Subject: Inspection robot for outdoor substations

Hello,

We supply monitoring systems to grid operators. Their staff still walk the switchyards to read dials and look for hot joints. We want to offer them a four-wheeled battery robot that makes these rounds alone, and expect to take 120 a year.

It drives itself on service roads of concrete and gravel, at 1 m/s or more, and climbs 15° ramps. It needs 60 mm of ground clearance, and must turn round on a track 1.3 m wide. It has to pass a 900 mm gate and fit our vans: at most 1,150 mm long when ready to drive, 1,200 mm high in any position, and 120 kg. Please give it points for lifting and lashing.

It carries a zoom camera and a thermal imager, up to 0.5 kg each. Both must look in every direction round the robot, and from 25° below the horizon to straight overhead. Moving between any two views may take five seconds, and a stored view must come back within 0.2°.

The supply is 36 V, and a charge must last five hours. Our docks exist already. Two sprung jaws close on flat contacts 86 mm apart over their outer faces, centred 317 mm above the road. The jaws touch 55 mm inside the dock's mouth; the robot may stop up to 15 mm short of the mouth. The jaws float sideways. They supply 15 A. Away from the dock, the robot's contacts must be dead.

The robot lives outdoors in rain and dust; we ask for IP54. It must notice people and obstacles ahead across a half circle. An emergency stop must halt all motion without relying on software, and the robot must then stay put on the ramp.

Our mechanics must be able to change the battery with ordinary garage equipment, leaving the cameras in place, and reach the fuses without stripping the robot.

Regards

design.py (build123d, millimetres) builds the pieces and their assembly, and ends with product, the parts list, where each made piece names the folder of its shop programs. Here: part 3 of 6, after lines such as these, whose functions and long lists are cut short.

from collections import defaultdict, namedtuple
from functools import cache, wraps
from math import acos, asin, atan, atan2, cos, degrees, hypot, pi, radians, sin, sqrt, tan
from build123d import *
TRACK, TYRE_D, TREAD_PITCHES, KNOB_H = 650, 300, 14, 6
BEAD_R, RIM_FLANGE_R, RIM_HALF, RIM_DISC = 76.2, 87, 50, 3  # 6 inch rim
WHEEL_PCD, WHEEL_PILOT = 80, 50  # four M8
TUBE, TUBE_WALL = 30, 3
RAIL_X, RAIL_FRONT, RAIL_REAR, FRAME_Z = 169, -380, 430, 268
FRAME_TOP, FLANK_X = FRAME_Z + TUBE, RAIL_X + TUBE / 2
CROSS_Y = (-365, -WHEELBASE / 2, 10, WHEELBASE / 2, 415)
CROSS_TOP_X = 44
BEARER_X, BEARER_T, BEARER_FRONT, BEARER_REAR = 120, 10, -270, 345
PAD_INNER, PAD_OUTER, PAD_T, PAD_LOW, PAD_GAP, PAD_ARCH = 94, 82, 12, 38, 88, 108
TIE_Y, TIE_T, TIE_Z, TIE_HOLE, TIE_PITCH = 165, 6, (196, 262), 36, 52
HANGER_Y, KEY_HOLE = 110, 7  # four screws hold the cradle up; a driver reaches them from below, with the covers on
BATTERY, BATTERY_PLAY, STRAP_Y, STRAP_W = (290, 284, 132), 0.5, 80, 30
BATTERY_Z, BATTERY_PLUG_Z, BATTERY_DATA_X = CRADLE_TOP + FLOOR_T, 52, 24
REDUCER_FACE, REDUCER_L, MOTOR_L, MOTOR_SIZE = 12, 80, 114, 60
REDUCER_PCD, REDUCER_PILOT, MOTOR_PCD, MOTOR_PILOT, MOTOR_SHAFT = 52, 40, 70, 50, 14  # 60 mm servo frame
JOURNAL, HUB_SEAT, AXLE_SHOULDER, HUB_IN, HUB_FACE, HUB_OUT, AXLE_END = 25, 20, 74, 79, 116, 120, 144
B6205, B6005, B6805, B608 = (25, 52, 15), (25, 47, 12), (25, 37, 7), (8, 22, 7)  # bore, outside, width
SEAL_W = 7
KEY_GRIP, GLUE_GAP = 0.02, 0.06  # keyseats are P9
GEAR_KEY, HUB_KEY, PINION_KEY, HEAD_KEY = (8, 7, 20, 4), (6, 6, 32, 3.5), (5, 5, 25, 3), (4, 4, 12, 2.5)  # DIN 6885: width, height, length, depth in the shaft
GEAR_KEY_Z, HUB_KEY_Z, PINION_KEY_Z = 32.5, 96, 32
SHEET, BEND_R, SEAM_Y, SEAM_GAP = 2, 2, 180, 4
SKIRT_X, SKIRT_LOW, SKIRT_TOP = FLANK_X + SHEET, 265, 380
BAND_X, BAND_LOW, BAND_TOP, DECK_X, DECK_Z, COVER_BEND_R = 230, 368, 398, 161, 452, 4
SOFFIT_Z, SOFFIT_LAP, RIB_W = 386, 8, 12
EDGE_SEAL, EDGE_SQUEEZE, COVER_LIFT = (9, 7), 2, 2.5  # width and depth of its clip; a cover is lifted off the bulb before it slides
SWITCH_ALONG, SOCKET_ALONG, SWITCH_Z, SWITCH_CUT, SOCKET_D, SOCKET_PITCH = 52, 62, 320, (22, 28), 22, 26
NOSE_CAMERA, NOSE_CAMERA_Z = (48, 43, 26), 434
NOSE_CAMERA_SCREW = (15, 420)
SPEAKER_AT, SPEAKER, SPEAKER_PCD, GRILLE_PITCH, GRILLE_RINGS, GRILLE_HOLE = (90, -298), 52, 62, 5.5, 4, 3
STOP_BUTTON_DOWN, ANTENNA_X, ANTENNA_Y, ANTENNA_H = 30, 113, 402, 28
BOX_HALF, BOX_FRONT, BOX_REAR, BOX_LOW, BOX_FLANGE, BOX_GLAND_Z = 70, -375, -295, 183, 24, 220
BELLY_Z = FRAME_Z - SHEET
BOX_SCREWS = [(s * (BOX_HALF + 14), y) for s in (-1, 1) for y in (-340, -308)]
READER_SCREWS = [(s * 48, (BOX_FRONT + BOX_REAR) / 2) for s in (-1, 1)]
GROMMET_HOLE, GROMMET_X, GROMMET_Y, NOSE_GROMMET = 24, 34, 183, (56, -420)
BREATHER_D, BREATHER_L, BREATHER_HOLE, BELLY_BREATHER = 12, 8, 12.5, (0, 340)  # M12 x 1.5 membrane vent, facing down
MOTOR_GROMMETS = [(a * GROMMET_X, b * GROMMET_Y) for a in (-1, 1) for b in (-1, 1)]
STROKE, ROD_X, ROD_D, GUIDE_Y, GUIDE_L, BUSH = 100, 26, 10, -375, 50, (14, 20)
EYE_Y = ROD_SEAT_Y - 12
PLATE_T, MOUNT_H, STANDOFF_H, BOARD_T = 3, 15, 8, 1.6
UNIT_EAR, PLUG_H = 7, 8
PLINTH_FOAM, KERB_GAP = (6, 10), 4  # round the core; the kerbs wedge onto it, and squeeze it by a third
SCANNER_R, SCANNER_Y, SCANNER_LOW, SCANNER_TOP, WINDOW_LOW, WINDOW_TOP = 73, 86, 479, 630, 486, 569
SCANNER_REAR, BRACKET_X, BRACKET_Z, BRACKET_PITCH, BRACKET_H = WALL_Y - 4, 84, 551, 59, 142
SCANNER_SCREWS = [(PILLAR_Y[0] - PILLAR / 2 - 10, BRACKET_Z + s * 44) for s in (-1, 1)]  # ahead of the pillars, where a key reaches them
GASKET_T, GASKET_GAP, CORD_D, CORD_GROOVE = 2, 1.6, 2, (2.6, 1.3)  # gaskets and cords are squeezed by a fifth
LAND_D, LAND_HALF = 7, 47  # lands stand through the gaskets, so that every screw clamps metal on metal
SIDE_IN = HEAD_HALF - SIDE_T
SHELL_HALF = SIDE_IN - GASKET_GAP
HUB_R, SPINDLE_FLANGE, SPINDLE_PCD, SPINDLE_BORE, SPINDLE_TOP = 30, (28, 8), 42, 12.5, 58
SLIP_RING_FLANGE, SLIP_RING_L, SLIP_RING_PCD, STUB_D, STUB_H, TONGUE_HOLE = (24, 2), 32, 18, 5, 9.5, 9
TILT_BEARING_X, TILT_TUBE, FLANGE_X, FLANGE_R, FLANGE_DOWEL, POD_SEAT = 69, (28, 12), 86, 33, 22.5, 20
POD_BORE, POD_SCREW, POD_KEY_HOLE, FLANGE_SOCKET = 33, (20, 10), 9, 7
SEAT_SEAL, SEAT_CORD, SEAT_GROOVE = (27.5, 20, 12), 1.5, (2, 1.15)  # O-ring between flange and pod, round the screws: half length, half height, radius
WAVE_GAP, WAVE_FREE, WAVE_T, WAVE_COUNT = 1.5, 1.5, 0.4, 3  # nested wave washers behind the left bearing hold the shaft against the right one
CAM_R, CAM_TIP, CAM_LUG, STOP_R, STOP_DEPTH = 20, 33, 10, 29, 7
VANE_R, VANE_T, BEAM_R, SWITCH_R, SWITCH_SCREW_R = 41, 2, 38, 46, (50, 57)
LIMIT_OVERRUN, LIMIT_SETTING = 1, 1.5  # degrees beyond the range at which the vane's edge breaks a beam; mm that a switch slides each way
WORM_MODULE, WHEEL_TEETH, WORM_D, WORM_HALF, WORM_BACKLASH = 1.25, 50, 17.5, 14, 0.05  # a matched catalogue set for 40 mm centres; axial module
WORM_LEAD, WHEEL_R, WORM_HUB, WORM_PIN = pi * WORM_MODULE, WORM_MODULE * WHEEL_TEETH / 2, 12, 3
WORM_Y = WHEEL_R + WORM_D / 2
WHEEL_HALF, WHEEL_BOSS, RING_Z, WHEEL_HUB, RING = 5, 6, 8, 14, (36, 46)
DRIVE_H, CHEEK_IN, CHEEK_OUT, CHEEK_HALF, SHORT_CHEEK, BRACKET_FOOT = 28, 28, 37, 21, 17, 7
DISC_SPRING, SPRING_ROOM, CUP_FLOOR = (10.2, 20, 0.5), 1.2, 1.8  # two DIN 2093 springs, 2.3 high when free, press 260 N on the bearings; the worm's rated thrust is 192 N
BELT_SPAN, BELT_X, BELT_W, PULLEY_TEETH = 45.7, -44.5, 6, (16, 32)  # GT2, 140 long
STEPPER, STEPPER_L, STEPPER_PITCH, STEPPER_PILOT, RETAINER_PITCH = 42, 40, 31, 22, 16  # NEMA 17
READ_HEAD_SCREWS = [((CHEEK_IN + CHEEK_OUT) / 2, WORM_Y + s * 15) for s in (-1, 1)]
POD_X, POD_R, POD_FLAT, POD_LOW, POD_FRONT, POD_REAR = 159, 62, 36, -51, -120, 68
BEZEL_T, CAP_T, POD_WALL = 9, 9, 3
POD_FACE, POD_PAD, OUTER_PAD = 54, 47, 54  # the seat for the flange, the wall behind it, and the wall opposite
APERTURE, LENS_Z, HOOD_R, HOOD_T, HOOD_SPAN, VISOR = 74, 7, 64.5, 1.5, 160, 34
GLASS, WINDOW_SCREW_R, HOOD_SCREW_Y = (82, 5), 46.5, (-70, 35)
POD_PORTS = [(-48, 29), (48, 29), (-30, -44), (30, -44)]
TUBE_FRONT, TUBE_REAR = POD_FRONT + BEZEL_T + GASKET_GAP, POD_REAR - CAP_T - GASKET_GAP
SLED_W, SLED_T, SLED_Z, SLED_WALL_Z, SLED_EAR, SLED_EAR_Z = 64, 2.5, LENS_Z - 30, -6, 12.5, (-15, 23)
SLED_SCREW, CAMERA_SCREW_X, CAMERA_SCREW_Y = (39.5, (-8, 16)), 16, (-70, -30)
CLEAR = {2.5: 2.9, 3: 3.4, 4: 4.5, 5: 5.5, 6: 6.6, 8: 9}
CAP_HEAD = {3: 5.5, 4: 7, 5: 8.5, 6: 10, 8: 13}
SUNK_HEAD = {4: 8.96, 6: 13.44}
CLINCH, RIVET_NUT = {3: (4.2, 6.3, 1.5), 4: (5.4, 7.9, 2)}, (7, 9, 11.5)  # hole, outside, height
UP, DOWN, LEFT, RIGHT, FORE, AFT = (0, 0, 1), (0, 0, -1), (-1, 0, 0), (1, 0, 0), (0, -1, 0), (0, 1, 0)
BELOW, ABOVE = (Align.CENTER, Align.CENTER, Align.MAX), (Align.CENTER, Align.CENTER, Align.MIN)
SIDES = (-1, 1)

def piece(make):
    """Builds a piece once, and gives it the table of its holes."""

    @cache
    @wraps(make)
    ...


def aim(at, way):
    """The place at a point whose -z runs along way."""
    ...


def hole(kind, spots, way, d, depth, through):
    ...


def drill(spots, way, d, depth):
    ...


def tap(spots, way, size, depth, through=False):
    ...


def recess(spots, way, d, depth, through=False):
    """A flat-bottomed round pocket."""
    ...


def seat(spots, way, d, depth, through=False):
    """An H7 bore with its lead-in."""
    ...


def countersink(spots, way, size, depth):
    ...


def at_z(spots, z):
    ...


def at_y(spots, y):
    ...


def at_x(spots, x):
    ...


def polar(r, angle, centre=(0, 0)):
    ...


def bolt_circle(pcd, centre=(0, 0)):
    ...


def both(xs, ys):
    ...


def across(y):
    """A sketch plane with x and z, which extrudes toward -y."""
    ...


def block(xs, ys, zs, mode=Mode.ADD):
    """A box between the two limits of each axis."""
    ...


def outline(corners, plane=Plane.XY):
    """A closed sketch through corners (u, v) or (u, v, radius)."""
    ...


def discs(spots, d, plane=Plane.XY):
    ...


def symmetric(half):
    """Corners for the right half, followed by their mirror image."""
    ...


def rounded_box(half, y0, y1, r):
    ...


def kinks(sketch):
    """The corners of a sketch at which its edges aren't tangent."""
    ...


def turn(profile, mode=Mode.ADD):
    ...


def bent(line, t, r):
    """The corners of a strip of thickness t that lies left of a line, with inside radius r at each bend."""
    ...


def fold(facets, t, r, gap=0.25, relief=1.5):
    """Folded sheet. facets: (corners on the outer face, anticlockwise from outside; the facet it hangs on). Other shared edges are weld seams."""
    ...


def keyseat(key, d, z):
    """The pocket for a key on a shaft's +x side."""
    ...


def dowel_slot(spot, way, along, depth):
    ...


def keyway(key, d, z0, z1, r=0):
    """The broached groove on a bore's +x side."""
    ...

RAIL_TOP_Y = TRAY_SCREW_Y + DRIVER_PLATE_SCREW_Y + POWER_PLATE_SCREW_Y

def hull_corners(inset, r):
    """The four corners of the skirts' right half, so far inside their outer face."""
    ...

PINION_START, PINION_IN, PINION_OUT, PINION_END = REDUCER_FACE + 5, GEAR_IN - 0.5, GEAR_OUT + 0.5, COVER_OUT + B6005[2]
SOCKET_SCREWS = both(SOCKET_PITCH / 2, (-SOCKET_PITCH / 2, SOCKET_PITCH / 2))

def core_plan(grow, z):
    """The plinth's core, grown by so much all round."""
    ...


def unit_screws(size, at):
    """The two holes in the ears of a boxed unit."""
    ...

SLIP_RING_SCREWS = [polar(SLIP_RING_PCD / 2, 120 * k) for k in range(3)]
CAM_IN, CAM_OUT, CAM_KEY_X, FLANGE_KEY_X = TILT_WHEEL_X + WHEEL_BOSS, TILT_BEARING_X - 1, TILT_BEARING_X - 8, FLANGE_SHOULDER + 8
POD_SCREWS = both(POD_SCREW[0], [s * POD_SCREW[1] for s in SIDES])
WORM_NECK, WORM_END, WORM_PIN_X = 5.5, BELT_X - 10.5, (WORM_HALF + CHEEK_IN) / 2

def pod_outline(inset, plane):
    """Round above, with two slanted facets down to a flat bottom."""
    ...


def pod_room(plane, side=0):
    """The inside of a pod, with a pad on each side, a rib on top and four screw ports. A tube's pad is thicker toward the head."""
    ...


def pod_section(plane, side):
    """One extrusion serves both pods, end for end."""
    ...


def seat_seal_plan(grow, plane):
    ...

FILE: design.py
def pod_tube(side):
    """The tube of the pod on that side: the tilt shaft enters its inner wall."""
    section, wall, face = pod_section(across(TUBE_REAR), side), POD_FACE - POD_PAD, -side * POD_FACE
    with BuildPart() as tube:
        extrude(section, TUBE_REAR - TUBE_FRONT, dir=FORE)
        block((face, -side * HOOD_R), (-FLANGE_R - 1, FLANGE_R + 1), (-POD_R, POD_R), Mode.SUBTRACT)
        outer, inner = [seat_seal_plan(s * SEAT_GROOVE[0] / 2, Plane.YZ.offset(face)) for s in (1, -1)]
        extrude(outer - inner, SEAT_GROOVE[1], dir=(side, 0, 0), mode=Mode.SUBTRACT)
        seat([(face, 0, 0)], (side, 0, 0), POD_BORE, wall, True)
        drill(at_x(POD_SCREWS, face), (side, 0, 0), CLEAR[5], wall)
        drill(at_x(POD_SCREWS, side * POD_R), (-side, 0, 0), POD_KEY_HOLE, POD_R - OUTER_PAD)  # screws and driver pass the outer wall, which flush plugs then close
        seat([(face, -FLANGE_DOWEL, 0)], (side, 0, 0), 4, wall, True)
        dowel_slot((face, FLANGE_DOWEL, 0), (side, 0, 0), AFT, wall)
        tap(at_y(POD_PORTS, TUBE_FRONT), AFT, 4, 12)
        tap(at_y(POD_PORTS, TUBE_REAR), FORE, 4, 12)
        tap([(0, y, HOOD_R) for y in HOOD_SCREW_Y], DOWN, 4, 8)
    return tube.part


@piece
def make_left_pod_tube():
    return pod_tube(-1)


@piece
def make_right_pod_tube():
    return pod_tube(1)


def hood_face(side):
    """The inner face of a rolled hood: its visor sweeps back to the bezel, and a notch clears the pod's flange."""
    edge = HOOD_R * cos(radians(HOOD_SPAN / 2))
    arc = Edge.make_circle(HOOD_R, across(POD_REAR + 4), 90 - HOOD_SPAN / 2, 90 + HOOD_SPAN / 2)
    face = Face.extrude(arc, Vector(0, POD_FRONT - 2 * VISOR - POD_REAR, 0))
    sweep_back = outline([(POD_FRONT + 3, edge - 1), (POD_FRONT - VISOR, HOOD_R), (POD_FRONT - VISOR, 2 * HOOD_R), (POD_FRONT - 3 * VISOR, 2 * HOOD_R), (POD_FRONT - 3 * VISOR, edge - 1)], Plane.YZ)
    cuts = [Solid.extrude((Pos(-POD_X, 0, 0) * sweep_back).face(), Vector(2 * POD_X, 0, 0)), Solid.make_cylinder(FLANGE_R + 3, POD_X, Plane((0, 0, 0), z_dir=(-side, 0, 0)))]
    cuts += [Solid.make_cylinder(CLEAR[4] / 2, POD_X, Plane((0, y, 0))) for y in HOOD_SCREW_Y]
    return face.cut(*cuts).face()


def hood(side):
    face = hood_face(side)
    with BuildPart() as sheet:
        thicken(face, HOOD_T * (1 if face.normal_at().Z > 0 else -1))
    return sheet.part


@piece
def make_left_hood():
    return hood(-1)


@piece
def make_right_hood():
    return hood(1)


WINDOW_SCREWS = bolt_circle(2 * WINDOW_SCREW_R, (0, LENS_Z))
WINDOW_SEAL, WINDOW_GROOVE, WINDOW_SEAT = (76, 1.5), (2.2, 0.9), GLASS[1] + 0.25  # the window rests on its O-ring


@piece
def make_pod_bezel():
    """z runs forward from its rear face."""
    lens, mean = [(0, LENS_Z)], sum(WINDOW_SEAL) / 2
    with BuildPart() as bezel:
        extrude(pod_outline(0, Plane.XY), BEZEL_T, dir=UP)
        chamfer(bezel.edges().group_by(Axis.Z)[-1], 1)
        extrude(discs(POD_PORTS, LAND_D), GASKET_GAP, dir=DOWN)
        recess(at_z(lens, 0), UP, GLASS[0] + 0.4, WINDOW_SEAT)
        recess(at_z(lens, WINDOW_SEAT), UP, APERTURE, BEZEL_T - WINDOW_SEAT, True)
        hole("sink", at_z(lens, BEZEL_T), DOWN, APERTURE + 3, 1.5, False)
        with BuildSketch(Plane.XY.offset(WINDOW_SEAT)):  # O-ring groove
            with Locations(*lens):
                Circle(mean + WINDOW_GROOVE[0] / 2)
                Circle(mean - WINDOW_GROOVE[0] / 2, mode=Mode.SUBTRACT)
        extrude(amount=WINDOW_GROOVE[1], mode=Mode.SUBTRACT)
        countersink(at_z(POD_PORTS, BEZEL_T), DOWN, 4, BEZEL_T + GASKET_GAP)
        tap(at_z(WINDOW_SCREWS, 0), UP, 3, 5)
    return bezel.part


@piece
def make_window_ring():
    with BuildPart() as ring:
        with BuildSketch() as plan:
            with Locations((0, LENS_Z)):
                Circle(GLASS[0] / 2 + 3)
            with Locations(*WINDOW_SCREWS):
                Circle(4)
            fillet(kinks(plan), 2)
        extrude(amount=-SHEET)
        drill([(0, LENS_Z, 0)], DOWN, APERTURE + 2, SHEET)
        drill(at_z(WINDOW_SCREWS, 0), DOWN, CLEAR[3], SHEET)
    return ring.part


@piece
def make_pod_cap():
    """z runs rearward from its inner face."""
    with BuildPart() as cap:
        extrude(pod_outline(0, Plane.XY), CAP_T, dir=UP)
        chamfer(cap.edges().group_by(Axis.Z)[-1], 1)
        extrude(discs(POD_PORTS, LAND_D), GASKET_GAP, dir=DOWN)
        countersink(at_z(POD_PORTS, CAP_T), DOWN, 4, CAP_T + GASKET_GAP)
        tap(at_z(both(*SLED_SCREW), 0), UP, 3, 6.3)
    return cap.part


@piece
def make_pod_gasket():
    with BuildPart() as gasket:
        extrude(pod_outline(0, Plane.XY) - pod_room(Plane.XY), GASKET_T, dir=UP)
        drill(at_z(POD_PORTS, 0), UP, LAND_D, GASKET_T)
    return gasket.part


@piece
def make_camera_sled():
    """A channel, whose walls rise to two ears on the cap; with its camera it rings at about 200 Hz, far above the 35 Hz of the tyres' knobs."""
    half, low, front, ear = SLED_W / 2, SLED_Z - SLED_T, CAMERA_SCREW_Y[0] - 12, POD_REAR - CAP_T - SLED_T
    heel, (z0, z1) = ear - 8, SLED_EAR_Z
    facets = [(at_z([(-half, heel), (half, heel), (half, front), (-half, front)], low), None)]
    for s in SIDES:
        facets.append((at_x([(front, SLED_WALL_Z), (front, low), (heel, low), (ear, z0), (ear, z1), (heel, z1), (4, SLED_WALL_Z)][::s], s * half), 0))
        facets.append((at_y([(s * half, z1), (s * half, z0), (s * (half + SLED_EAR), z0), (s * (half + SLED_EAR), z1)], ear)[::s], len(facets) - 1))
    with BuildPart() as sled:
        fold(facets, SLED_T, SLED_T)
        drill(at_y(both(*SLED_SCREW), ear + SLED_T), FORE, CLEAR[3], SLED_T)
        drill(at_z(both(CAMERA_SCREW_X, CAMERA_SCREW_Y), low), UP, 4, SLED_T)  # wide, to sight the camera
    return sled.part


# ---------------------------------------------------------------- standard parts

HEX_KEY, SPANNER = {3: 2.5, 4: 3, 5: 4, 6: 5, 8: 6}, {6: 10, 8: 13, 12: 18, 16: 24, 18: 24, 22: 27}


def hexagon(across_flats, z0, z1, mode=Mode.ADD):
    with BuildSketch(Plane.XY.offset(z0)) as flats:
        RegularPolygon(across_flats / 2, 6, major_radius=False)
    extrude(flats.sketch, z1 - z0, mode=mode)


def barrel(d, z0, z1, at=(0, 0), mode=Mode.ADD):
    with Locations((*at, z0)):
        Cylinder(d / 2, z1 - z0, align=ABOVE, mode=mode)


def shank(d, length):
    return [(0, -length), (d / 2, -length, min(0.12 * d, 0.6))]


@cache
def make_cap_screw(d, length):
    with BuildPart() as screw:
        turn([*shank(d, length), (d / 2, 0), (CAP_HEAD[d] / 2, 0), (CAP_HEAD[d] / 2, d, d / 10), (0, d)])
        hexagon(HEX_KEY[d], 0.45 * d, d, Mode.SUBTRACT)
    return screw.part


@cache
def make_button_screw(d, length):
    with BuildPart() as screw:
        turn([*shank(d, length), (d / 2, 0), (0.95 * d, 0), (0.95 * d, 0.08 * d), (0.75 * d, 0.35 * d), (0.39 * d, 0.55 * d), (0, 0.55 * d)])
        hexagon(0.62 * d, 0.2 * d, d, Mode.SUBTRACT)
    return screw.part


@cache
def make_sunk_screw(d, length):
    with BuildPart() as screw:
        turn([*shank(d, length), (d / 2, (d - SUNK_HEAD[d]) / 2), (SUNK_HEAD[d] / 2, 0), (0, 0)])
        hexagon(0.62 * d, -0.44 * d, 0, Mode.SUBTRACT)
    return screw.part


@cache
def make_hex_bolt(d, length):
    with BuildPart() as bolt:
        turn([*shank(d, length), (d / 2, 0), (0, 0)])
        hexagon(SPANNER[d], 0, 5.3)
    return bolt.part


@cache
def make_set_screw(d, length):
    with BuildPart() as screw:
        turn([*shank(d, length), (d / 2, 0), (0, 0)])
        hexagon(d / 2, -d / 2, 0, Mode.SUBTRACT)
    return screw.part


@cache
def make_nut(d, height, collar=0):
    with BuildPart() as nut:
        hexagon(SPANNER[d], 0, height)
        if collar:
            barrel(SPANNER[d] - 2, height, height + collar)
        barrel(d, 0, height + collar, mode=Mode.SUBTRACT)
    return nut.part


@cache
def make_ring(bore, outside, width):
    with BuildPart() as ring:
        turn([(bore / 2, 0), (outside / 2, 0), (outside / 2, width), (bore / 2, width)])
    return ring.part


def race(bearing):
    return bearing[0] + 0.32 * (bearing[1] - bearing[0])


def make_inner_ring(bearing):
    return make_ring(bearing[0], race(bearing), bearing[2])


@cache
def make_outer_ring(bearing):
    r = race(bearing) / 2 + 0.3
    with BuildPart() as ring:
        turn([(r, 0), (bearing[1] / 2, 0, 0.3), (bearing[1] / 2, bearing[2], 0.3), (r, bearing[2])])
    return ring.part

@cache
def make_lip_seal(shaft, outside):
    r = shaft / 2
    with BuildPart() as seal:
        turn([(r, 1.5), (r + 1, 0.5), (r + 2, 1.5), (r + 2, 5), (outside / 2 - 1.5, 5), (outside / 2 - 1.5, 0), (outside / 2, 0, 0.4), (outside / 2, SEAL_W, 0.4), (r + 0.3, SEAL_W), (r + 0.8, 3.5), (r, 2)])
    return seal.part


@cache
def make_lock_nut(d, outside, width):
    with BuildPart() as nut:
        turn([(d / 2, 0), (outside / 2, 0, 0.5), (outside / 2, width, 1.5), (d / 2, width)])
        with PolarLocations(outside / 2, 4):
            Box(4, 4, 3 * width, mode=Mode.SUBTRACT)
    return nut.part


@cache
def make_dowel(d, length):
    with BuildPart() as pin:
        turn([(0, 0), (d / 2, 0, d / 10), (d / 2, length, d / 10), (0, length)])
    return pin.part


@cache
def make_key(key):
    """It lies on the floor of its pocket, at x = 0."""
    with BuildPart() as part:
        with BuildSketch(Plane.YZ):
            SlotOverall(key[2] - 0.1, key[0], rotation=90)
        extrude(amount=key[1])
        chamfer(part.edges().group_by(Axis.X)[-1], 0.25)
    return part.part


@cache
def make_clinch_nut(d):
    shank_d, outside, height = CLINCH[d]
    with BuildPart() as nut:
        turn([(d / 2, -0.9), (shank_d / 2, -0.9), (shank_d / 2, 0), (outside / 2, 0), (outside / 2, height), (d / 2, height)])
    return nut.part


@cache
def make_rivet_nut():  # without the bulge that setting raises behind the wall
    r, head, length = RIVET_NUT[0] / 2, RIVET_NUT[1] / 2, RIVET_NUT[2]
    with BuildPart() as nut:
        turn([(2.5, -length), (r, -length, 0.4), (r, r - head), (head, 0), (2.8, 0), (2.8, -4.5), (2.5, -4.5)])
    return nut.part


@cache
def make_insert():
    with BuildPart() as insert:
        turn([(2, -6), (2.5, -6), (2.5, 0), (2, 0)])
    return insert.part


@cache
def make_wave_washer():
    """Four waves, about z = 0."""
    swing = (WAVE_FREE - WAVE_T) / 2
    rims = [Edge.make_spline([Vector(*polar(r, 11.25 * k), swing * cos(radians(45 * k)) - WAVE_T / 2) for k in range(32)], periodic=True) for r in (15.5, 18.25)]
    with BuildPart() as washer:
        extrude(Face.make_surface_from_curves(*rims), WAVE_T, dir=UP)
    return washer.part


@cache
def make_disc_spring():  # drawn 0.2 higher than it sits, into its seat
    """z = 0 is its outer rim, which meets that of its twin."""
    (bore, outside, t), high = DISC_SPRING, SPRING_ROOM / 2 + 0.2
    with BuildPart() as spring:
        turn([(outside / 2, 0), (outside / 2, t), (bore / 2, high), (bore / 2, high - t)])
    return spring.part


@cache
def make_seat_seal():
    path = seat_seal_plan(0, Plane.XY).wire()
    with BuildPart() as ring:
        with BuildSketch(Plane(path @ 0, z_dir=path % 0)):
            Circle(SEAT_CORD / 2)
        sweep(path=path)
    return ring.part


@cache
def make_floor_seal():
    with BuildPart() as cord:
        Cylinder(CORD_D / 2, 2 * SHELL_HALF, rotation=(0, 90, 0))
    return cord.part


@cache
def make_plinth_gasket():
    with BuildPart() as strip:
        extrude(core_plan(PLINTH_FOAM[0], 0) - core_plan(0, 0), PLINTH_FOAM[1] / 2, both=True)
    return strip.part


@cache
def make_edge_seal():  # its bulb is drawn solid
    """z = 0 is the skirts' upper edge."""
    half, grip = EDGE_SEAL[0] / 2, 0.1
    along_skirts = lambda inset, r: outline(symmetric(hull_corners(inset, r)))
    path = along_skirts(SHEET / 2, half + 1).wire()
    section = symmetric([(half, -EDGE_SEAL[1]), (half, SOFFIT_Z + EDGE_SQUEEZE - SKIRT_TOP, half - 1)])
    with BuildPart() as seal:
        sweep(outline(section, Plane(path @ 0, Vector(UP).cross(path % 0), path % 0)), path)
        extrude(along_skirts(grip, BEND_R + SHEET - grip) - along_skirts(SHEET - grip, BEND_R + grip), EDGE_SEAL[1], dir=DOWN, mode=Mode.SUBTRACT)
    return seal.part


@cache
def make_o_ring(bore, cord):
    with BuildPart() as ring:
        Torus((bore + cord) / 2, cord / 2)
    return ring.part


@cache
def make_gland():
    with BuildPart() as gland:
        turn([(3.25, -8), (6, -8), (6, 5.5), (8.4, 5.5), (8.4, 16), (6, 22), (3.25, 22)])
        hexagon(15, 0, 3.5)
        barrel(6.5, 0, 3.5, mode=Mode.SUBTRACT)
    return gland.part


@cache
def make_breather():  # without its membrane and sealing ring
    with BuildPart() as breather:
        turn([(0, -BREATHER_L), (BREATHER_D / 2, -BREATHER_L, 0.6), (BREATHER_D / 2, 0), (0, 0)])
        hexagon(16, 0, 6)
        barrel(7, -BREATHER_L, 5, mode=Mode.SUBTRACT)
        with Locations((0, 0, 3.5)), PolarLocations(0, 3, 30):
            Box(20, 2, 1, mode=Mode.SUBTRACT)
    return breather.part


@cache
def make_slot_nut():
    """For the 6 mm slot; z = 0 is the section's face."""
    with BuildPart() as nut:
        extrude(outline(symmetric([(3.3, -5.2), (5.2, -3.3), (5.2, -1.8), (2.95, -1.8), (2.95, -0.5)]), Plane.XZ), 5, both=True)
        barrel(5, -6, 0, mode=Mode.SUBTRACT)
    return nut.part


@cache
def make_grommet(seat_size, ways, sheet, collar=2):
    """For a wall from z = 0 to sheet. Its seat is a diameter, or a slot's length and width; each cable has a way (x, y, diameter) of its own."""
    with BuildPart() as grommet:
        for grow, z0, z1 in ((0, 0, sheet), (2, -1.5, 0), (4, sheet, sheet + collar)):
            with BuildSketch(Plane.XY.offset(z0)):
                SlotOverall(seat_size[0] + grow, seat_size[1] + grow) if isinstance(seat_size, tuple) else Circle((seat_size + grow) / 2)
            extrude(amount=z1 - z0)
        for x, y, d in ways:
            barrel(d, -1.5, sheet + collar, (x, y), Mode.SUBTRACT)
    return grommet.part


@cache
def make_blanking_plug():
    with BuildPart() as plug:
        turn([(0, -6), (POD_KEY_HOLE / 2 + 0.2, -6, 0.8), (POD_KEY_HOLE / 2 + 0.2, 0), (0, 0)])
    return plug.part


SOCKET_TAIL, SOCKET_NOSE, PLUG_L = 8, (4, 12), 36


@cache
def make_panel_socket():
    with BuildPart() as socket:
        turn([(0, -SOCKET_TAIL), (6, -SOCKET_TAIL, 0.6), (6, SOCKET_NOSE[1], 0.6), (0, SOCKET_NOSE[1])])
        hexagon(15, 0, 3)
    return socket.part


@cache
def make_cable_plug():
    with BuildPart() as plug:
        turn([(6, SOCKET_NOSE[0]), (7.5, SOCKET_NOSE[0], 0.5), (7.5, 16, 0.5), (6.5, 16), (6.5, 28), (3.5, PLUG_L), (0, PLUG_L), (0, SOCKET_NOSE[1]), (6, SOCKET_NOSE[1])])
    return plug.part


@cache
def make_rubber_mount():
    with BuildPart() as mount:
        turn([(0, -12), (2.5, -12), (2.5, 0), (8, 0), (8, 2), (6.5, MOUNT_H / 2), (8, MOUNT_H - 2), (8, MOUNT_H), (2.5, MOUNT_H), (2.5, MOUNT_H - 7), (0, MOUNT_H - 7)])
    return mount.part


# ---------------------------------------------------------------- bought units

TREAD = [(0, 0, 144, 0, (30, 17), 0), (20, 0.5, 141.4, 9, (25, 17), 40), (41, 0, 134.6, 30, (20, 22), 0), (56, 0.5, 122.6, 52, (18, 22), 0)]  # z, share of a pitch, radius, lean, size, turn
RIM_DISC_Z = HUB_FACE + FLANK_X - TRACK / 2


@cache
def make_tyre():
    crown = TYRE_D / 2 - KNOB_H
    outside = [(RIM_FLANGE_R + 0.5, RIM_HALF), (93, 63.5, 9), (117, 63.5, 24), (138.5, 38, 40), (crown + 0.6, 0, 110)]
    inside = [(BEAD_R, RIM_HALF), (BEAD_R, RIM_HALF - 10), (88, 44), (98, 58, 8), (114, 58, 20), (133, 35, 36), (crown - 5, 0, 100)]
    whole = lambda half: half + [(c[0], -c[1], *c[2:]) for c in reversed(half[:-1])]
    knobs = []
    for z, share, r, lean, size, slant in TREAD:
        for s in SIDES if z else (1,):
            place = Rot(0, 0, share * 360 / TREAD_PITCHES) * Plane((r, 0, s * z), (-s * sin(radians(lean)), 0, cos(radians(lean))), (cos(radians(lean)), 0, s * sin(radians(lean)))).location
            half, deep = size[0] / 2, size[1] / 2
            plan = rounded_box(half, -deep, deep, 7) if z else symmetric([(half - 8, -deep, 6), (half + 5, deep, 5)])
            with BuildPart() as knob:
                extrude(outline(plan, Plane.XY.offset(KNOB_H).rotated((0, 0, s * slant))), KNOB_H + 3.5, dir=DOWN)
            knobs += [Rot(0, 0, 360 * k / TREAD_PITCHES) * place * knob.part for k in range(TREAD_PITCHES)]
    with BuildPart() as tyre:
        revolve(outline(whole(outside) + whole(inside)[::-1], Plane.XZ.rotated((0, 0, 90 / TREAD_PITCHES))), Axis.Z)
        add(knobs)
    return tyre.part


@cache
def make_rim():
    half = [(RIM_FLANGE_R, RIM_HALF), (BEAD_R, RIM_HALF), (BEAD_R, 36), (67, 29)]
    with BuildPart() as rim:
        revolve(outline([c[:2] for c in bent([(r, -z) for r, z in half] + half[::-1], 1.5, 0)], Plane.XZ), Axis.Z)
        turn([(WHEEL_PILOT / 2, RIM_DISC_Z), (66.5, RIM_DISC_Z), (66.5, RIM_DISC_Z + RIM_DISC), (WHEEL_PILOT / 2, RIM_DISC_Z + RIM_DISC)])
        for spot in bolt_circle(WHEEL_PCD):
            barrel(CLEAR[8], RIM_DISC_Z, RIM_DISC_Z + RIM_DISC, spot, Mode.SUBTRACT)
        with Locations(Plane((66, 0, 14), z_dir=(-1, 0, 1.5))):  # valve
            Cylinder(3.5, 24, align=ABOVE)
    return rim.part


MOTOR_FACE = REDUCER_FACE - REDUCER_L


def motor_square(z0, z1):
    with BuildSketch(Plane.XY.offset(z0)) as square:
        RectangleRounded(MOTOR_SIZE, MOTOR_SIZE, 4)
    extrude(square.sketch, z1 - z0)


@cache
def make_reducer_case():
    with BuildPart() as case:
        barrel(MOTOR_SIZE, MOTOR_FACE, REDUCER_FACE)
        barrel(REDUCER_PILOT - 0.02, REDUCER_FACE, REDUCER_FACE + 3)
        motor_square(MOTOR_FACE, MOTOR_FACE + 22)
        turn([(0, MOTOR_FACE), (MOTOR_PILOT / 2, MOTOR_FACE), (MOTOR_PILOT / 2, MOTOR_FACE + 3.5), (13, MOTOR_FACE + 3.5), (13, -34), (21, -34), (21, -4), (8.6, -4), (8.6, 16), (0, 16)], Mode.SUBTRACT)
        for spot in bolt_circle(REDUCER_PCD):
            barrel(5, REDUCER_FACE - 10, REDUCER_FACE, spot, Mode.SUBTRACT)
        for spot in bolt_circle(MOTOR_PCD):
            barrel(4, MOTOR_FACE, MOTOR_FACE + 11, spot, Mode.SUBTRACT)
    return case.part


@cache
def make_reducer_output():
    with BuildPart() as shaft:
        turn([(0, -33.8), (20.5, -33.8), (20.5, -4.1), (8.5, -4.1), (8.5, PINION_START), (MOTOR_SHAFT / 2, PINION_START), (MOTOR_SHAFT / 2, 47, 0.5), (0, 47)])
        keyseat(PINION_KEY, MOTOR_SHAFT, PINION_KEY_Z)
    return shaft.part


@cache
def make_reducer_input():
    with BuildPart() as hub:
        turn([(MOTOR_SHAFT / 2, MOTOR_FACE + 5), (12.9, MOTOR_FACE + 5), (12.9, -34), (0, -34), (0, MOTOR_FACE + 31), (MOTOR_SHAFT / 2, MOTOR_FACE + 31)])
    return hub.part


MOTOR_FLANGE, MOTOR_PLUGS = 7, (-72, -92)  # power and brake; encoder


@cache
def make_drive_motor():
    with BuildPart() as motor:
        motor_square(-MOTOR_L, 0)
        barrel(MOTOR_PILOT - 0.02, 0, 3)
        for spot in bolt_circle(MOTOR_PCD):
            barrel(CLEAR[4], -MOTOR_FLANGE, 0, spot, Mode.SUBTRACT)
            with Locations((spot[0] * 1.12, spot[1] * 1.12, -MOTOR_FLANGE)):
                Box(15, 15, MOTOR_L, align=BELOW, mode=Mode.SUBTRACT)
        for z in MOTOR_PLUGS:
            block((MOTOR_SIZE / 2, MOTOR_SIZE / 2 + 11), (-9, 9), (z - 9, z + 9))
        with Locations(aim((-MOTOR_SIZE / 2, 0, MOTOR_PLUGS[1]), RIGHT)):  # the brake's hand release latches when its lever is swung down
            Cylinder(7, 8, align=ABOVE)
        block((-MOTOR_SIZE / 2 - 8, -MOTOR_SIZE / 2 - 5), (-5, 5), (MOTOR_PLUGS[1], -20))
        turn([(0, -80), (15.1, -80), (15.1, -12), (7.1, -12), (7.1, 3), (0, 3)], Mode.SUBTRACT)
    return motor.part


@cache
def make_drive_rotor():
    with BuildPart() as rotor:
        turn([(0, -79.9), (15, -79.9), (15, -12.1), (MOTOR_SHAFT / 2, -12.1), (MOTOR_SHAFT / 2, 30, 0.5), (0, 30)])
    return rotor.part


@cache
def make_battery():
    with BuildPart() as pack:
        Box(*BATTERY, align=ABOVE)
        fillet(pack.edges(), 4)
        block((-30, 30), (BATTERY[1] / 2, BATTERY[1] / 2 + 12), (BATTERY_PLUG_Z - 12, BATTERY_PLUG_Z + 10))  # keyed plugs for power and, beside it, for data
    return pack.part


@cache
def make_boxed_unit(size, fins=0):
    """A case on a foot with two ears; its plugs are in the top."""
    with BuildPart() as unit:
        Box(*size, align=ABOVE)
        fillet(unit.edges().filter_by(Axis.Z), 3)
        Box(min(size[0] - 8, 40), size[1] + 4 * UNIT_EAR - 2, 3, align=ABOVE)
        for spot in unit_screws(size, (0, 0)):
            barrel(CLEAR[4], 0, 3, spot, Mode.SUBTRACT)
        if fins:
            with Locations((0, 0, size[2])):
                with GridLocations((size[0] - 16) / fins, 0, fins, 1):
                    Box(3, size[1] - 44, 6, align=BELOW, mode=Mode.SUBTRACT)
        for s in SIDES:
            block((8 - size[0] / 2, size[0] / 2 - 8), (s * (size[1] / 2 - 16), s * (size[1] / 2 - 4)), (size[2], size[2] + PLUG_H))
    return unit.part


IMU, READER = (60, 26, 22), (110, 60, 18)


@cache
def make_inertial_unit():
    with BuildPart() as unit:
        Box(*IMU, align=ABOVE)
        Box(2 * CROSS_TOP_X + 14, IMU[1], 4, align=ABOVE)
        for s in SIDES:
            barrel(CLEAR[5], 0, 4, (s * CROSS_TOP_X, 0), Mode.SUBTRACT)
    return unit.part


@cache
def make_tag_reader():
    with BuildPart() as unit:
        Box(*READER, align=ABOVE)
        fillet(unit.edges().filter_by(Axis.Z), 5)
        for x, _ in READER_SCREWS:
            barrel(4, 0, 9, (x, 0), Mode.SUBTRACT)
    return unit.part


ACTUATOR_L, PISTON = CROSS_Y[1] - EYE_Y, (90, 96)


@cache
def make_actuator_case():
    """Along z from its rear eye; y is up."""
    with BuildPart() as case:
        block((-7, 7), (-8, 8), (-8, 18))
        extrude(outline(rounded_box(18, -17, 54, 14), Plane.XY.offset(18)), 70, dir=UP)
        barrel(22, 88, ACTUATOR_L - 22)
        barrel(16.1, PISTON[0], PISTON[1] + STROKE, mode=Mode.SUBTRACT)
        barrel(14.1, PISTON[1], ACTUATOR_L, mode=Mode.SUBTRACT)
        with Locations(Rot(0, 90, 0)):
            Cylinder(3.05, 14, mode=Mode.SUBTRACT)
    return case.part


@cache
def make_actuator_rod():
    with BuildPart() as rod:
        barrel(16, *PISTON)
        barrel(14, PISTON[1], ACTUATOR_L + 8)
        with Locations(Pos(0, 0, ACTUATOR_L) * Rot(90, 0, 0)):
            Cylinder(3.05, 14, mode=Mode.SUBTRACT)
    return rod.part


@cache
def make_sonar():
    with BuildPart() as sensor:
        turn([(0, -24), (7, -24), (7, -16), (9, -16), (9, 0), (11, 0), (11, 2.5, 1), (7.5, 2.5), (7.5, -5.5), (0, -5.5)])
    return sensor.part


@cache
def make_main_switch():
    with BuildPart() as switch:
        Box(SWITCH_CUT[0] + 3, SWITCH_CUT[1] + 3, 2, align=ABOVE)
        Box(SWITCH_CUT[0] - 0.1, SWITCH_CUT[1] - 0.1, 20, align=BELOW)
        extrude(outline([(-11, 2), (11, 2), (11, 8), (0, 4.5), (-11, 3.5)], Plane.YZ), 8.5, both=True)
        for s in SIDES:  # sprung catches
            extrude(outline([(s * (SWITCH_CUT[1] / 2 - 0.1), -SHEET), (s * (SWITCH_CUT[1] / 2 + 0.4), -SHEET), (s * (SWITCH_CUT[1] / 2 - 0.1), -9)], Plane.YZ), 4, both=True)
            block((-12, 12), (s * (SWITCH_CUT[1] / 2 - 2.2), s * (SWITCH_CUT[1] / 2 - 1)), (-16, 0), Mode.SUBTRACT)
    return switch.part


@cache
def make_charge_socket():
    with BuildPart() as socket:
        extrude(outline(rounded_box(16.5, -16.5, 16.5, 3)), 2.5, dir=UP)
        turn([(0, -16), (SOCKET_D / 2, -16), (SOCKET_D / 2, 9), (14, 9, 1), (14, 24, 3), (0, 24)])
        for spot in SOCKET_SCREWS:
            barrel(CLEAR[3], 0, 2.5, spot, Mode.SUBTRACT)
    return socket.part


@cache
def make_status_lamp():
    with BuildPart() as lamp:
        revolve(outline([(0, -22), (11, -22), (11, 0), (20, 0), (20, 14), (18, 14), (18, 45, 17.5), (0, 45)], Plane.XZ), Axis.Z)
    return lamp.part


@cache
def make_stop_button():
    with BuildPart() as button:
        revolve(outline([(0, -40), (10, -40), (10, -14), (11, -14), (11, 0), (15, 0), (15, 10), (9, 10), (9, 18), (20, 18), (20, 32, 8), (0, 32)], Plane.XZ), Axis.Z)
    return button.part


@cache
def make_antenna():
    with BuildPart() as antenna:
        revolve(outline([(0, -14), (6, -14), (6, 0), (13, 0), (13, 8), (11, ANTENNA_H, 6), (0, ANTENNA_H)], Plane.XZ), Axis.Z)
    return antenna.part


SPEAKER_H = 22


@cache
def make_speaker():
    """z = 0 is the face of its sealing flange."""
    with BuildPart() as speaker:
        extrude(outline(rounded_box(SPEAKER / 2, -SPEAKER / 2, SPEAKER / 2, 4)), 4, dir=DOWN)
        turn([(0, -SPEAKER_H), (15, -SPEAKER_H), (15, -13), (25, -4), (0, -4)])
        turn([(0, -4), (8, -6), (24, -1), (24, 0), (0, 0)], Mode.SUBTRACT)
        for spot in bolt_circle(SPEAKER_PCD):
            barrel(3, -4, 0, spot, Mode.SUBTRACT)
    return speaker.part


def screw_heads(places, d):
    """The sunk heads of a bought unit's own screws."""
    with Locations(*places):
        Cylinder(d / 2 + 0.3, 1.5, align=BELOW, mode=Mode.SUBTRACT)
        with Locations((0, 0, -0.5)):
            Cylinder(d / 2, 1.5, align=BELOW)
            Cylinder(d / 4, 1, align=BELOW, mode=Mode.SUBTRACT)


@cache
def make_nose_camera():
    """z runs forward from its back."""
    with BuildPart() as camera:
        with BuildSketch():
            RectangleRounded(*NOSE_CAMERA[:2], 8)
        extrude(amount=NOSE_CAMERA[2])
        turn([(0, NOSE_CAMERA[2] - 1), (6, NOSE_CAMERA[2] - 2), (10, NOSE_CAMERA[2] - 4), (14, NOSE_CAMERA[2]), (0, NOSE_CAMERA[2])], Mode.SUBTRACT)
        screw_heads(at_z(both(18, (-15.5, 15.5)), NOSE_CAMERA[2]), 4.5)
        for s in SIDES:
            barrel(3, 0, 7, (s * NOSE_CAMERA_SCREW[0], NOSE_CAMERA_SCREW[1] - NOSE_CAMERA_Z), Mode.SUBTRACT)
    return camera.part


def scanner_plan(r, z):
    with BuildSketch(Plane.XY.offset(z)) as plan:
        Circle(r)
        Rectangle(2 * r, SCANNER_REAR - SCANNER_Y, align=(Align.CENTER, Align.MIN))
        split(bisect_by=Plane.XZ.offset(SCANNER_Y - SCANNER_REAR))
    return plan.sketch


SCANNER_SPINE, SCANNER_PLUGS = 22, (-22, 14, 26)


@cache
def make_scanner_body():
    with BuildPart() as body:
        extrude(scanner_plan(SCANNER_R, WINDOW_TOP), SCANNER_TOP - WINDOW_TOP)
        extrude(scanner_plan(SCANNER_R, SCANNER_LOW), WINDOW_LOW - SCANNER_LOW)
        block((-SCANNER_R, SCANNER_R), (SCANNER_SPINE, SCANNER_REAR - SCANNER_Y), (WINDOW_LOW, WINDOW_TOP))
        extrude(outline([(-SCANNER_R, SCANNER_TOP - 24), (-SCANNER_R + 22, SCANNER_TOP), (-SCANNER_R, SCANNER_TOP)], Plane.YZ), SCANNER_R, both=True, mode=Mode.SUBTRACT)
        slope = Plane((0, 11 - SCANNER_R, SCANNER_TOP - 12), RIGHT, (0, -24, 22))
        extrude(outline(symmetric([(22, -9, 4), (36, 14, 3)]), slope), -0.5, mode=Mode.SUBTRACT)  # the display's panel
        extrude(outline(rounded_box(12, -7, 5, 2), slope) + discs([(-21, 2)], 8, slope) + discs([(15 * k, 10) for k in (-1, 0, 1)], 4, slope), -1.5, mode=Mode.SUBTRACT)  # digit and lamps
        for x in SCANNER_PLUGS:
            barrel(11, SCANNER_TOP, SCANNER_TOP + 14, (x, 30))
        for s in SIDES:
            with Locations(*[aim((s * SCANNER_R, y - SCANNER_Y, z), (-s, 0, 0)) for y, z in SCANNER_SCREWS]):
                Cylinder(3, 11, align=BELOW, mode=Mode.SUBTRACT)
    return body.part


@cache
def make_scanner_window():
    with BuildPart() as window:
        turn([(0, WINDOW_LOW), (70, WINDOW_LOW), (69, 499), (53, 504), (64, 551), (71.5, 553), (71.5, WINDOW_TOP), (0, WINDOW_TOP)])
        screw_heads([aim((*polar(r, a), z), polar(-1, a)) for r, z in ((71.5, WINDOW_TOP - 8), (69.6, WINDOW_LOW + 6)) for a in (220, 320)], 5)
        block((-70, 70), (SCANNER_SPINE - 8, SCANNER_SPINE), (WINDOW_LOW, WINDOW_TOP))
        block((-SCANNER_R, SCANNER_R), (SCANNER_SPINE, SCANNER_R), (WINDOW_LOW, WINDOW_TOP), Mode.SUBTRACT)
    return window.part


@cache
def make_scanner_plug():
    with BuildPart() as plug:
        block((-15, 19), (4, 23), (SCANNER_TOP, SCANNER_TOP + 20))
        fillet(plug.edges().filter_by(Axis.Y).group_by(Axis.Z)[-1], 6)
    return plug.part


WORM_TIP, WORM_ROOT, FLANK_SLOPE = WORM_D / 2 + WORM_MODULE, WORM_D / 2 - 1.25 * WORM_MODULE, tan(radians(20))


def worm_gap(r):
    """Half the width of the thread's groove at radius r."""
    return WORM_LEAD / 4 + (r - WORM_D / 2) * FLANK_SLOPE


@cache
def make_worm():
    out = WORM_TIP + 0.3
    section = outline([(WORM_ROOT, -worm_gap(WORM_ROOT)), (out, -worm_gap(out)), (out, worm_gap(out)), (WORM_ROOT, worm_gap(WORM_ROOT))], Plane.XZ)
    groove = sweep(section, Helix(WORM_LEAD, WORM_LEAD, WORM_D / 2), is_frenet=True)
    with BuildPart() as worm:
        turn([(B608[0] / 2, -WORM_HALF, 0.4), (WORM_TIP, -WORM_HALF, 2), (WORM_TIP, WORM_HALF, 2), (WORM_HUB / 2, WORM_HALF), (WORM_HUB / 2, CHEEK_IN, 0.3), (B608[0] / 2, CHEEK_IN, 0.4)])
        for k in range(-5, 5):
            add(Pos(0, 0, k * WORM_LEAD) * groove, mode=Mode.SUBTRACT)
        with Locations(Pos(0, 0, WORM_PIN_X) * Rot(0, 90, 0)):
            Cylinder(WORM_PIN / 2, 2 * WORM_HUB, mode=Mode.SUBTRACT)
    return worm.part


def wheel_flank(side, y, z):
    """The point of the wheel that the worm's flank touches at y, in the plane z: there the flank's normal passes through the pitch point."""
    depth, advance = WORM_Y - y, WORM_LEAD / 2 / pi
    r = hypot(depth, z)
    x = side * (WORM_LEAD / 2 - worm_gap(r) + WORM_BACKLASH / 2) - advance * atan2(z, depth)
    touch = (WHEEL_R - y) / (side * FLANK_SLOPE * depth / r - advance * z / r ** 2)
    return (*polar(hypot(touch, y), degrees(atan2(y, touch) + (touch - x) / WHEEL_R)), z)


def wheel_gap(z):
    """The section of the tooth gap on +y, in the plane z."""
    root, top = WORM_Y - sqrt((WORM_TIP + WORM_MODULE / 2) ** 2 - z ** 2), WHEEL_R + 1.4 * WORM_MODULE
    left, right = [[wheel_flank(side, root + (top - root) * k / 5, z) for k in range(6)] for side in SIDES]
    return Wire([Edge.make_spline(left), Edge.make_line(left[-1], right[-1]), Edge.make_spline(right[::-1]), Edge.make_line(right[0], left[0])])


@cache
def make_worm_wheel():
    """Throated: its flanks wrap the worm, and touch it along lines. A tooth stands on +x."""
    tip, hub = WHEEL_R + 1.5 * WORM_MODULE, (RING[0] - GLUE_GAP) / 2
    gap = Solid.make_loft([wheel_gap((WHEEL_HALF + 0.5) * k / 3) for k in range(-3, 4)])
    with BuildPart() as wheel:
        turn([(JOURNAL / 2, -WHEEL_BOSS, 0.4), (15.5, -WHEEL_BOSS), (15.5, -WHEEL_HALF), (tip, -WHEEL_HALF), (tip, WHEEL_HALF), (20, WHEEL_HALF), (20, RING_Z), (hub, RING_Z), (hub, WHEEL_HUB, 0.5), (JOURNAL / 2, WHEEL_HUB, 0.4)])
        Torus(WORM_Y, WORM_D / 2 - WORM_MODULE, mode=Mode.SUBTRACT)
        add([Rot(0, 0, 360 * (k + 0.5) / WHEEL_TEETH - 90) * gap for k in range(WHEEL_TEETH)], mode=Mode.SUBTRACT)
        keyway(HEAD_KEY, JOURNAL, -WHEEL_BOSS, WHEEL_HUB)
    return wheel.part


@cache
def make_stepper():
    with BuildPart() as motor:
        Box(STEPPER, STEPPER, STEPPER_L, align=BELOW)
        chamfer(motor.edges().filter_by(Axis.Z), 3.5)
        barrel(STEPPER_PILOT - 0.04, 0, 2)
        turn([(0, -34), (11.1, -34), (11.1, -6), (2.55, -6), (2.55, 2), (0, 2)], Mode.SUBTRACT)
        for spot in bolt_circle(STEPPER_PITCH * sqrt(2)):
            barrel(3, -4.5, 0, spot, Mode.SUBTRACT)
    return motor.part


@cache
def make_stepper_rotor():
    with BuildPart() as rotor:
        turn([(0, -33.9), (11, -33.9), (11, -6.1), (2.5, -6.1), (2.5, 22, 0.3), (0, 22)])
        block((2, 3), (-3, 3), (4, 22), Mode.SUBTRACT)
    return rotor.part


PULLEY_R, PULLEY_SCREW = [count / pi - 0.25 for count in PULLEY_TEETH], 7.5


@cache
def make_pulley(k, bore):
    """GT2; z = 0 is the middle of the belt, and the hub points to -z."""
    r, half = PULLEY_R[k], BELT_W / 2 + 0.5
    with BuildPart() as pulley:
        barrel(2 * r, -half, half)
        with PolarLocations(r - 0.15, PULLEY_TEETH[k]):
            Cylinder(0.6, 2 * half, mode=Mode.SUBTRACT)
        for z in (-half - 1, half):
            barrel(2 * r + 4.4, z, z + 1)
        barrel(bore + 8, -10.5, -half - 1)
        barrel(bore, -10.5, half + 1, mode=Mode.SUBTRACT)
        with Locations(aim((bore / 2 + 4, 0, -PULLEY_SCREW), LEFT)):
            Cylinder(1.5, 5, align=BELOW, mode=Mode.SUBTRACT)
    return pulley.part


@cache
def make_belt():
    """The large pulley is at the origin, the small one along y."""
    with BuildPart() as belt:
        for grow, mode in ((0.7, Mode.ADD), (0, Mode.SUBTRACT)):
            small, large, lean = PULLEY_R[0] + grow, PULLEY_R[1] + grow, degrees(asin((PULLEY_R[1] - PULLEY_R[0]) / BELT_SPAN))
            a, b = polar(large, lean), polar(small, lean, (0, BELT_SPAN))
            with BuildSketch():
                with BuildLine():
                    ThreePointArc((-a[0], a[1]), (0, -large), a)
                    Line(a, b)
                    ThreePointArc(b, (0, BELT_SPAN + small), (-b[0], b[1]))
                    Line((-b[0], b[1]), (-a[0], a[1]))
                make_face()
            extrude(amount=BELT_W / 2, both=True, mode=mode)
    return belt.part


@cache
def make_read_head():
    with BuildPart() as head:
        block((CHEEK_IN, CHEEK_OUT), (WORM_Y - CHEEK_HALF, WORM_Y + CHEEK_HALF - 1), (SHORT_CHEEK, SHORT_CHEEK + 3))
        block((15, CHEEK_OUT), (10, WORM_Y - CHEEK_HALF + 2), (SHORT_CHEEK, SHORT_CHEEK + 3))
        block((15, CHEEK_IN - 0.5), (10, WORM_Y - CHEEK_HALF + 2), (RING_Z, SHORT_CHEEK))
        barrel(RING[1] + 1.6, 0, 30, mode=Mode.SUBTRACT)
        for spot in READ_HEAD_SCREWS:
            barrel(CLEAR[3], 0, 30, spot, Mode.SUBTRACT)
    return head.part


LIMIT_H = 14


@cache
def make_limit_switch():
    """A fork with a light beam across it, on a slotted foot; x runs away from the tilt axis."""
    vane = CAM_OUT - VANE_T / 2 - SIDE_IN
    with BuildPart() as switch:
        block((CAM_TIP + 1.5, SWITCH_R), (-3, 3), (-LIMIT_H, 0))
        block((CAM_TIP, VANE_R + 1), (-3, 3), (vane - VANE_T, vane + VANE_T), Mode.SUBTRACT)
        block((SWITCH_R, SWITCH_SCREW_R[1] + 4), (-5.5, 5.5), (-3, 0))
        with BuildSketch():
            with Locations(*[(r, 0) for r in SWITCH_SCREW_R]):
                SlotCenterToCenter(2 * LIMIT_SETTING, CLEAR[3], rotation=90)
        extrude(amount=-3, mode=Mode.SUBTRACT)
    return switch.part


@cache
def make_slip_ring_case():
    r, t = SLIP_RING_FLANGE[0] / 2, SLIP_RING_FLANGE[1]
    with BuildPart() as case:
        turn([(0, -SLIP_RING_L), (SPINDLE_BORE / 2 - 0.05, -SLIP_RING_L), (SPINDLE_BORE / 2 - 0.05, 0), (r, 0), (r, t), (STUB_D / 2 + 0.05, t), (STUB_D / 2 + 0.05, -2), (4.1, -2), (4.1, 4 - SLIP_RING_L), (0, 4 - SLIP_RING_L)])
        for spot in SLIP_RING_SCREWS:
            barrel(CLEAR[2.5], 0, t, spot, Mode.SUBTRACT)
    return case.part


@cache
def make_slip_ring_rotor():
    with BuildPart() as rotor:
        turn([(0, 4.1 - SLIP_RING_L), (4, 4.1 - SLIP_RING_L), (4, -2.1), (STUB_D / 2, -2.1), (STUB_D / 2, STUB_H, 0.4), (0, STUB_H)])
    return rotor.part


CAMERA_FRONT, CAMERA_BACK = POD_FRONT + BEZEL_T + 4, -8


@cache
def make_pod_camera(lens_d, lens_l):
    with BuildPart() as camera:
        block((-26, 26), (CAMERA_FRONT + lens_l, CAMERA_BACK), (SLED_Z, 2 * LENS_Z - SLED_Z))
        with Locations(aim((0, CAMERA_FRONT, LENS_Z), AFT)):
            Cylinder(lens_d / 2, lens_l, align=BELOW)
            Cone(lens_d / 2 - 10, lens_d / 2 - 3, 4, align=BELOW, mode=Mode.SUBTRACT)
        for spot in both(CAMERA_SCREW_X, CAMERA_SCREW_Y):
            barrel(3, SLED_Z, SLED_Z + 7, spot, Mode.SUBTRACT)
    return camera.part


@cache
def make_window():
    with BuildPart() as window:
        Cylinder(GLASS[0] / 2, GLASS[1], align=ABOVE)
    return window.part


# ---------------------------------------------------------------- places and order of assembly

# Screws and lock nuts go in with locking compound, which also seals the threads in the head's floor and the spindle's flange; dowels with retaining compound.
# Each gear case is packed with grease, and the worms are greased.
places, bodies, joins = defaultdict(list), defaultdict(list), []
joints, couples, drives, stops, rolling = [], [], [], [], []
HERE = Location()


class Bench:
    """A group that is built aside: places and ways are given in its own frame."""

    def __init__(self, frame=HERE, body="chassis"):
        self.frame, self.body, self.steps = frame, body, []

    def point(self, p):
        return [round(v, 4) for v in (self.frame * Pos(Vector(p))).position]

    def way(self, v):
        return [round(a - b, 6) for a, b in zip((self.frame * Pos(Vector(v))).position, self.frame.position)]

    def aside(self, at=HERE, body=None):
        return Bench(self.frame * Location(at), body or self.body)

    def copy(self, name, at=HERE, body=None):
        places[name].append(self.frame * Location(at))
        bodies[body or self.body].append(f"{name}-{len(places[name])}")
        return f"{name}-{len(places[name])}"

    def step(self, copies, way=None, travel=0, **more):
        self.steps.append({"put": list(copies), **({"from": self.way(way), "travel": travel} if way else {}), **more})

    def put(self, name, at=HERE, way=None, travel=0, body=None, join=None, **more):
        copy = self.copy(name, at, body)
        self.step([copy], way, travel, **more)
        joins.extend([[copy, *join]] if join else [])
        return copy

    def put_all(self, name, ats, way, travel, join=None):
        copies = [self.copy(name, at) for at in ats]
        self.step(copies, way, travel)
        joins.extend([copy, *join] for copy in copies if join)
        return copies

    def screws(self, name, spots, way, sunk=0):
        self.put_all(name, [aim(p, way) for p in spots], -Vector(way), int(name.rpartition("x")[2]) + sunk + 2)

    def nuts(self, name, spots, way, holder, join="press"):
        self.put_all(name, [aim(p, way) for p in spots], -Vector(way), 14, (holder, join))

    def unit(self, parts, at, way, travel):
        """The parts (name, body) of one bought unit, put in one step."""
        copies = [self.copy(name, at, body) for name, body in parts]
        self.step(copies, way, travel)
        return copies

    def bearing(self, size, at, inner_body, outer_body, way, travel):
        return self.unit([(f"Bearing {size} inner ring", inner_body), (f"Bearing {size} outer ring", outer_body)], at, way, travel)

    def add(self, group, name, way=None, travel=0, **more):
        self.steps.append({"group": name, "steps": group.steps})
        self.step(["@" + name], way, travel, **more)

    def hinge(self, name, on, at, axis, **more):
        joints.append({"name": name, "type": "hinge", "on": on, "moves": name, "at": self.point(at), "axis": self.way(axis), **more})


def pressed(*pairs):
    joins.extend([a, b, "press"] for a, b in pairs)


def key_place(key, d, z):
    return Pos(d / 2 - key[3], 0, z)

def weld_hull(robot):
    """Frame, belly and skirts are welded all round into one tight tub, which is powder coated as a whole."""
    middle = FRAME_Z + TUBE / 2
    rails = [robot.put("Frame rail", Pos(-RAIL_X, 0, middle))]
    tubes = robot.put_all("Cross tube", [Pos(0, y, middle) for y in CROSS_Y], UP, 40)
    rails.append(robot.put("Frame rail", Pos(RAIL_X, 0, middle), RIGHT, 40))
    joins.extend([tube, rail, "weld"] for tube in tubes for rail in rails)  # TIG fillets
    belly = robot.put("Belly plate", Pos(0, 0, BELLY_Z), DOWN, 40)
    joins.extend([belly, member, "weld"] for member in rails + tubes)  # unbroken along the rails, stitched to the cross tubes
    turned_over = Pos(0, 0, -PAD_T) * Rot(0, 180, 0)
    pads = {(s, end): robot.put("Drive pad", drive_frame(s, end) * (HERE if s == end else turned_over), DOWN, 40, join=(rails[s > 0], "weld")) for s in SIDES for end in SIDES}
    for end in SIDES:
        tie = robot.put("Pad tie", Plane((0, end * TIE_Y + TIE_T / 2, sum(TIE_Z) / 2), RIGHT, FORE), DOWN, 90)
        joins.extend([tie, pads[s, end], "weld"] for s in SIDES)
    for s in SIDES:
        posts = [robot.put("Frame post", Pos(s * BEARER_X, CROSS_Y[k], FRAME_TOP), UP, 40, join=(tubes[k], "weld")) for k in (1, 2, 3)]
        bearer = robot.put("Deck bearer", Pos(s * BEARER_X, 0, DECK_Z - SHEET), UP, 40)
        joins.extend([post, bearer, "weld"] for post in posts)
    front, rear = robot.put("Front skirt", HERE, FORE, 220), robot.put("Rear skirt", HERE, AFT, 320)
    panels = [robot.put("Side panel", Pos(s * (SKIRT_X - SHEET / 2), 0), (s, 0, 0), 10, join=(rail, "weld")) for s, rail in zip(SIDES, rails)]
    joins.extend([end, other, "weld"] for end in (front, rear) for other in (belly, *rails, *panels))  # the butt seams are ground flush
    for s, rail in zip(SIDES, rails):
        robot.nuts("Rivet nut M5", [(s * RAIL_X, end * HANGER_Y, FRAME_Z) for end in SIDES], UP, rail, "crimp")
        robot.nuts("Rivet nut M5", [(s * RAIL_X, y, FRAME_TOP) for y in RAIL_TOP_Y], DOWN, rail, "crimp")
    for y, tube in zip(CROSS_Y[:3], tubes):
        robot.nuts("Rivet nut M5", at_z(both(CROSS_TOP_X, [y]), FRAME_TOP), DOWN, tube, "crimp")
    return belly, pads, [front, rear, *panels]


def fit_belly(robot, belly):
    robot.nuts("Clinch nut M4", at_z(BOX_SCREWS, FRAME_Z), DOWN, belly)
    robot.put_all("Belly grommet", [Pos(x, y, BELLY_Z) * Rot(0, 0, 180 * (x < 0)) for x, y in MOTOR_GROMMETS], UP, 10, (belly, "snap"))
    robot.put("Battery grommet", Pos(0, GROMMET_Y, BELLY_Z), UP, 10, join=(belly, "snap"))
    robot.put("Nose grommet", Pos(*NOSE_GROMMET, BELLY_Z), UP, 10, join=(belly, "snap"))
    fit_through(robot, "Breather vent", "Thin nut M12", Plane((*BELLY_BREATHER, BELLY_Z), RIGHT, DOWN), BREATHER_L)
    box, y = robot.aside(), READER_SCREWS[0][1]
    box.put("Reader box")
    box.put("Tag reader", Pos(0, y, BOX_LOW + SHEET), UP, 100)
    box.screws("Button screw M4x8", at_z(READER_SCREWS, BOX_LOW), UP)
    box.put("Cable gland", aim((BOX_HALF, y, BOX_GLAND_Z), LEFT), RIGHT, 12)
    box.put("Thin nut M12", aim((BOX_HALF - SHEET, y, BOX_GLAND_Z), RIGHT), LEFT, 12)
    robot.add(box, "reader box", DOWN, 30)
    robot.screws("Button screw M4x8", at_z(BOX_SCREWS, BELLY_Z - SHEET), UP)
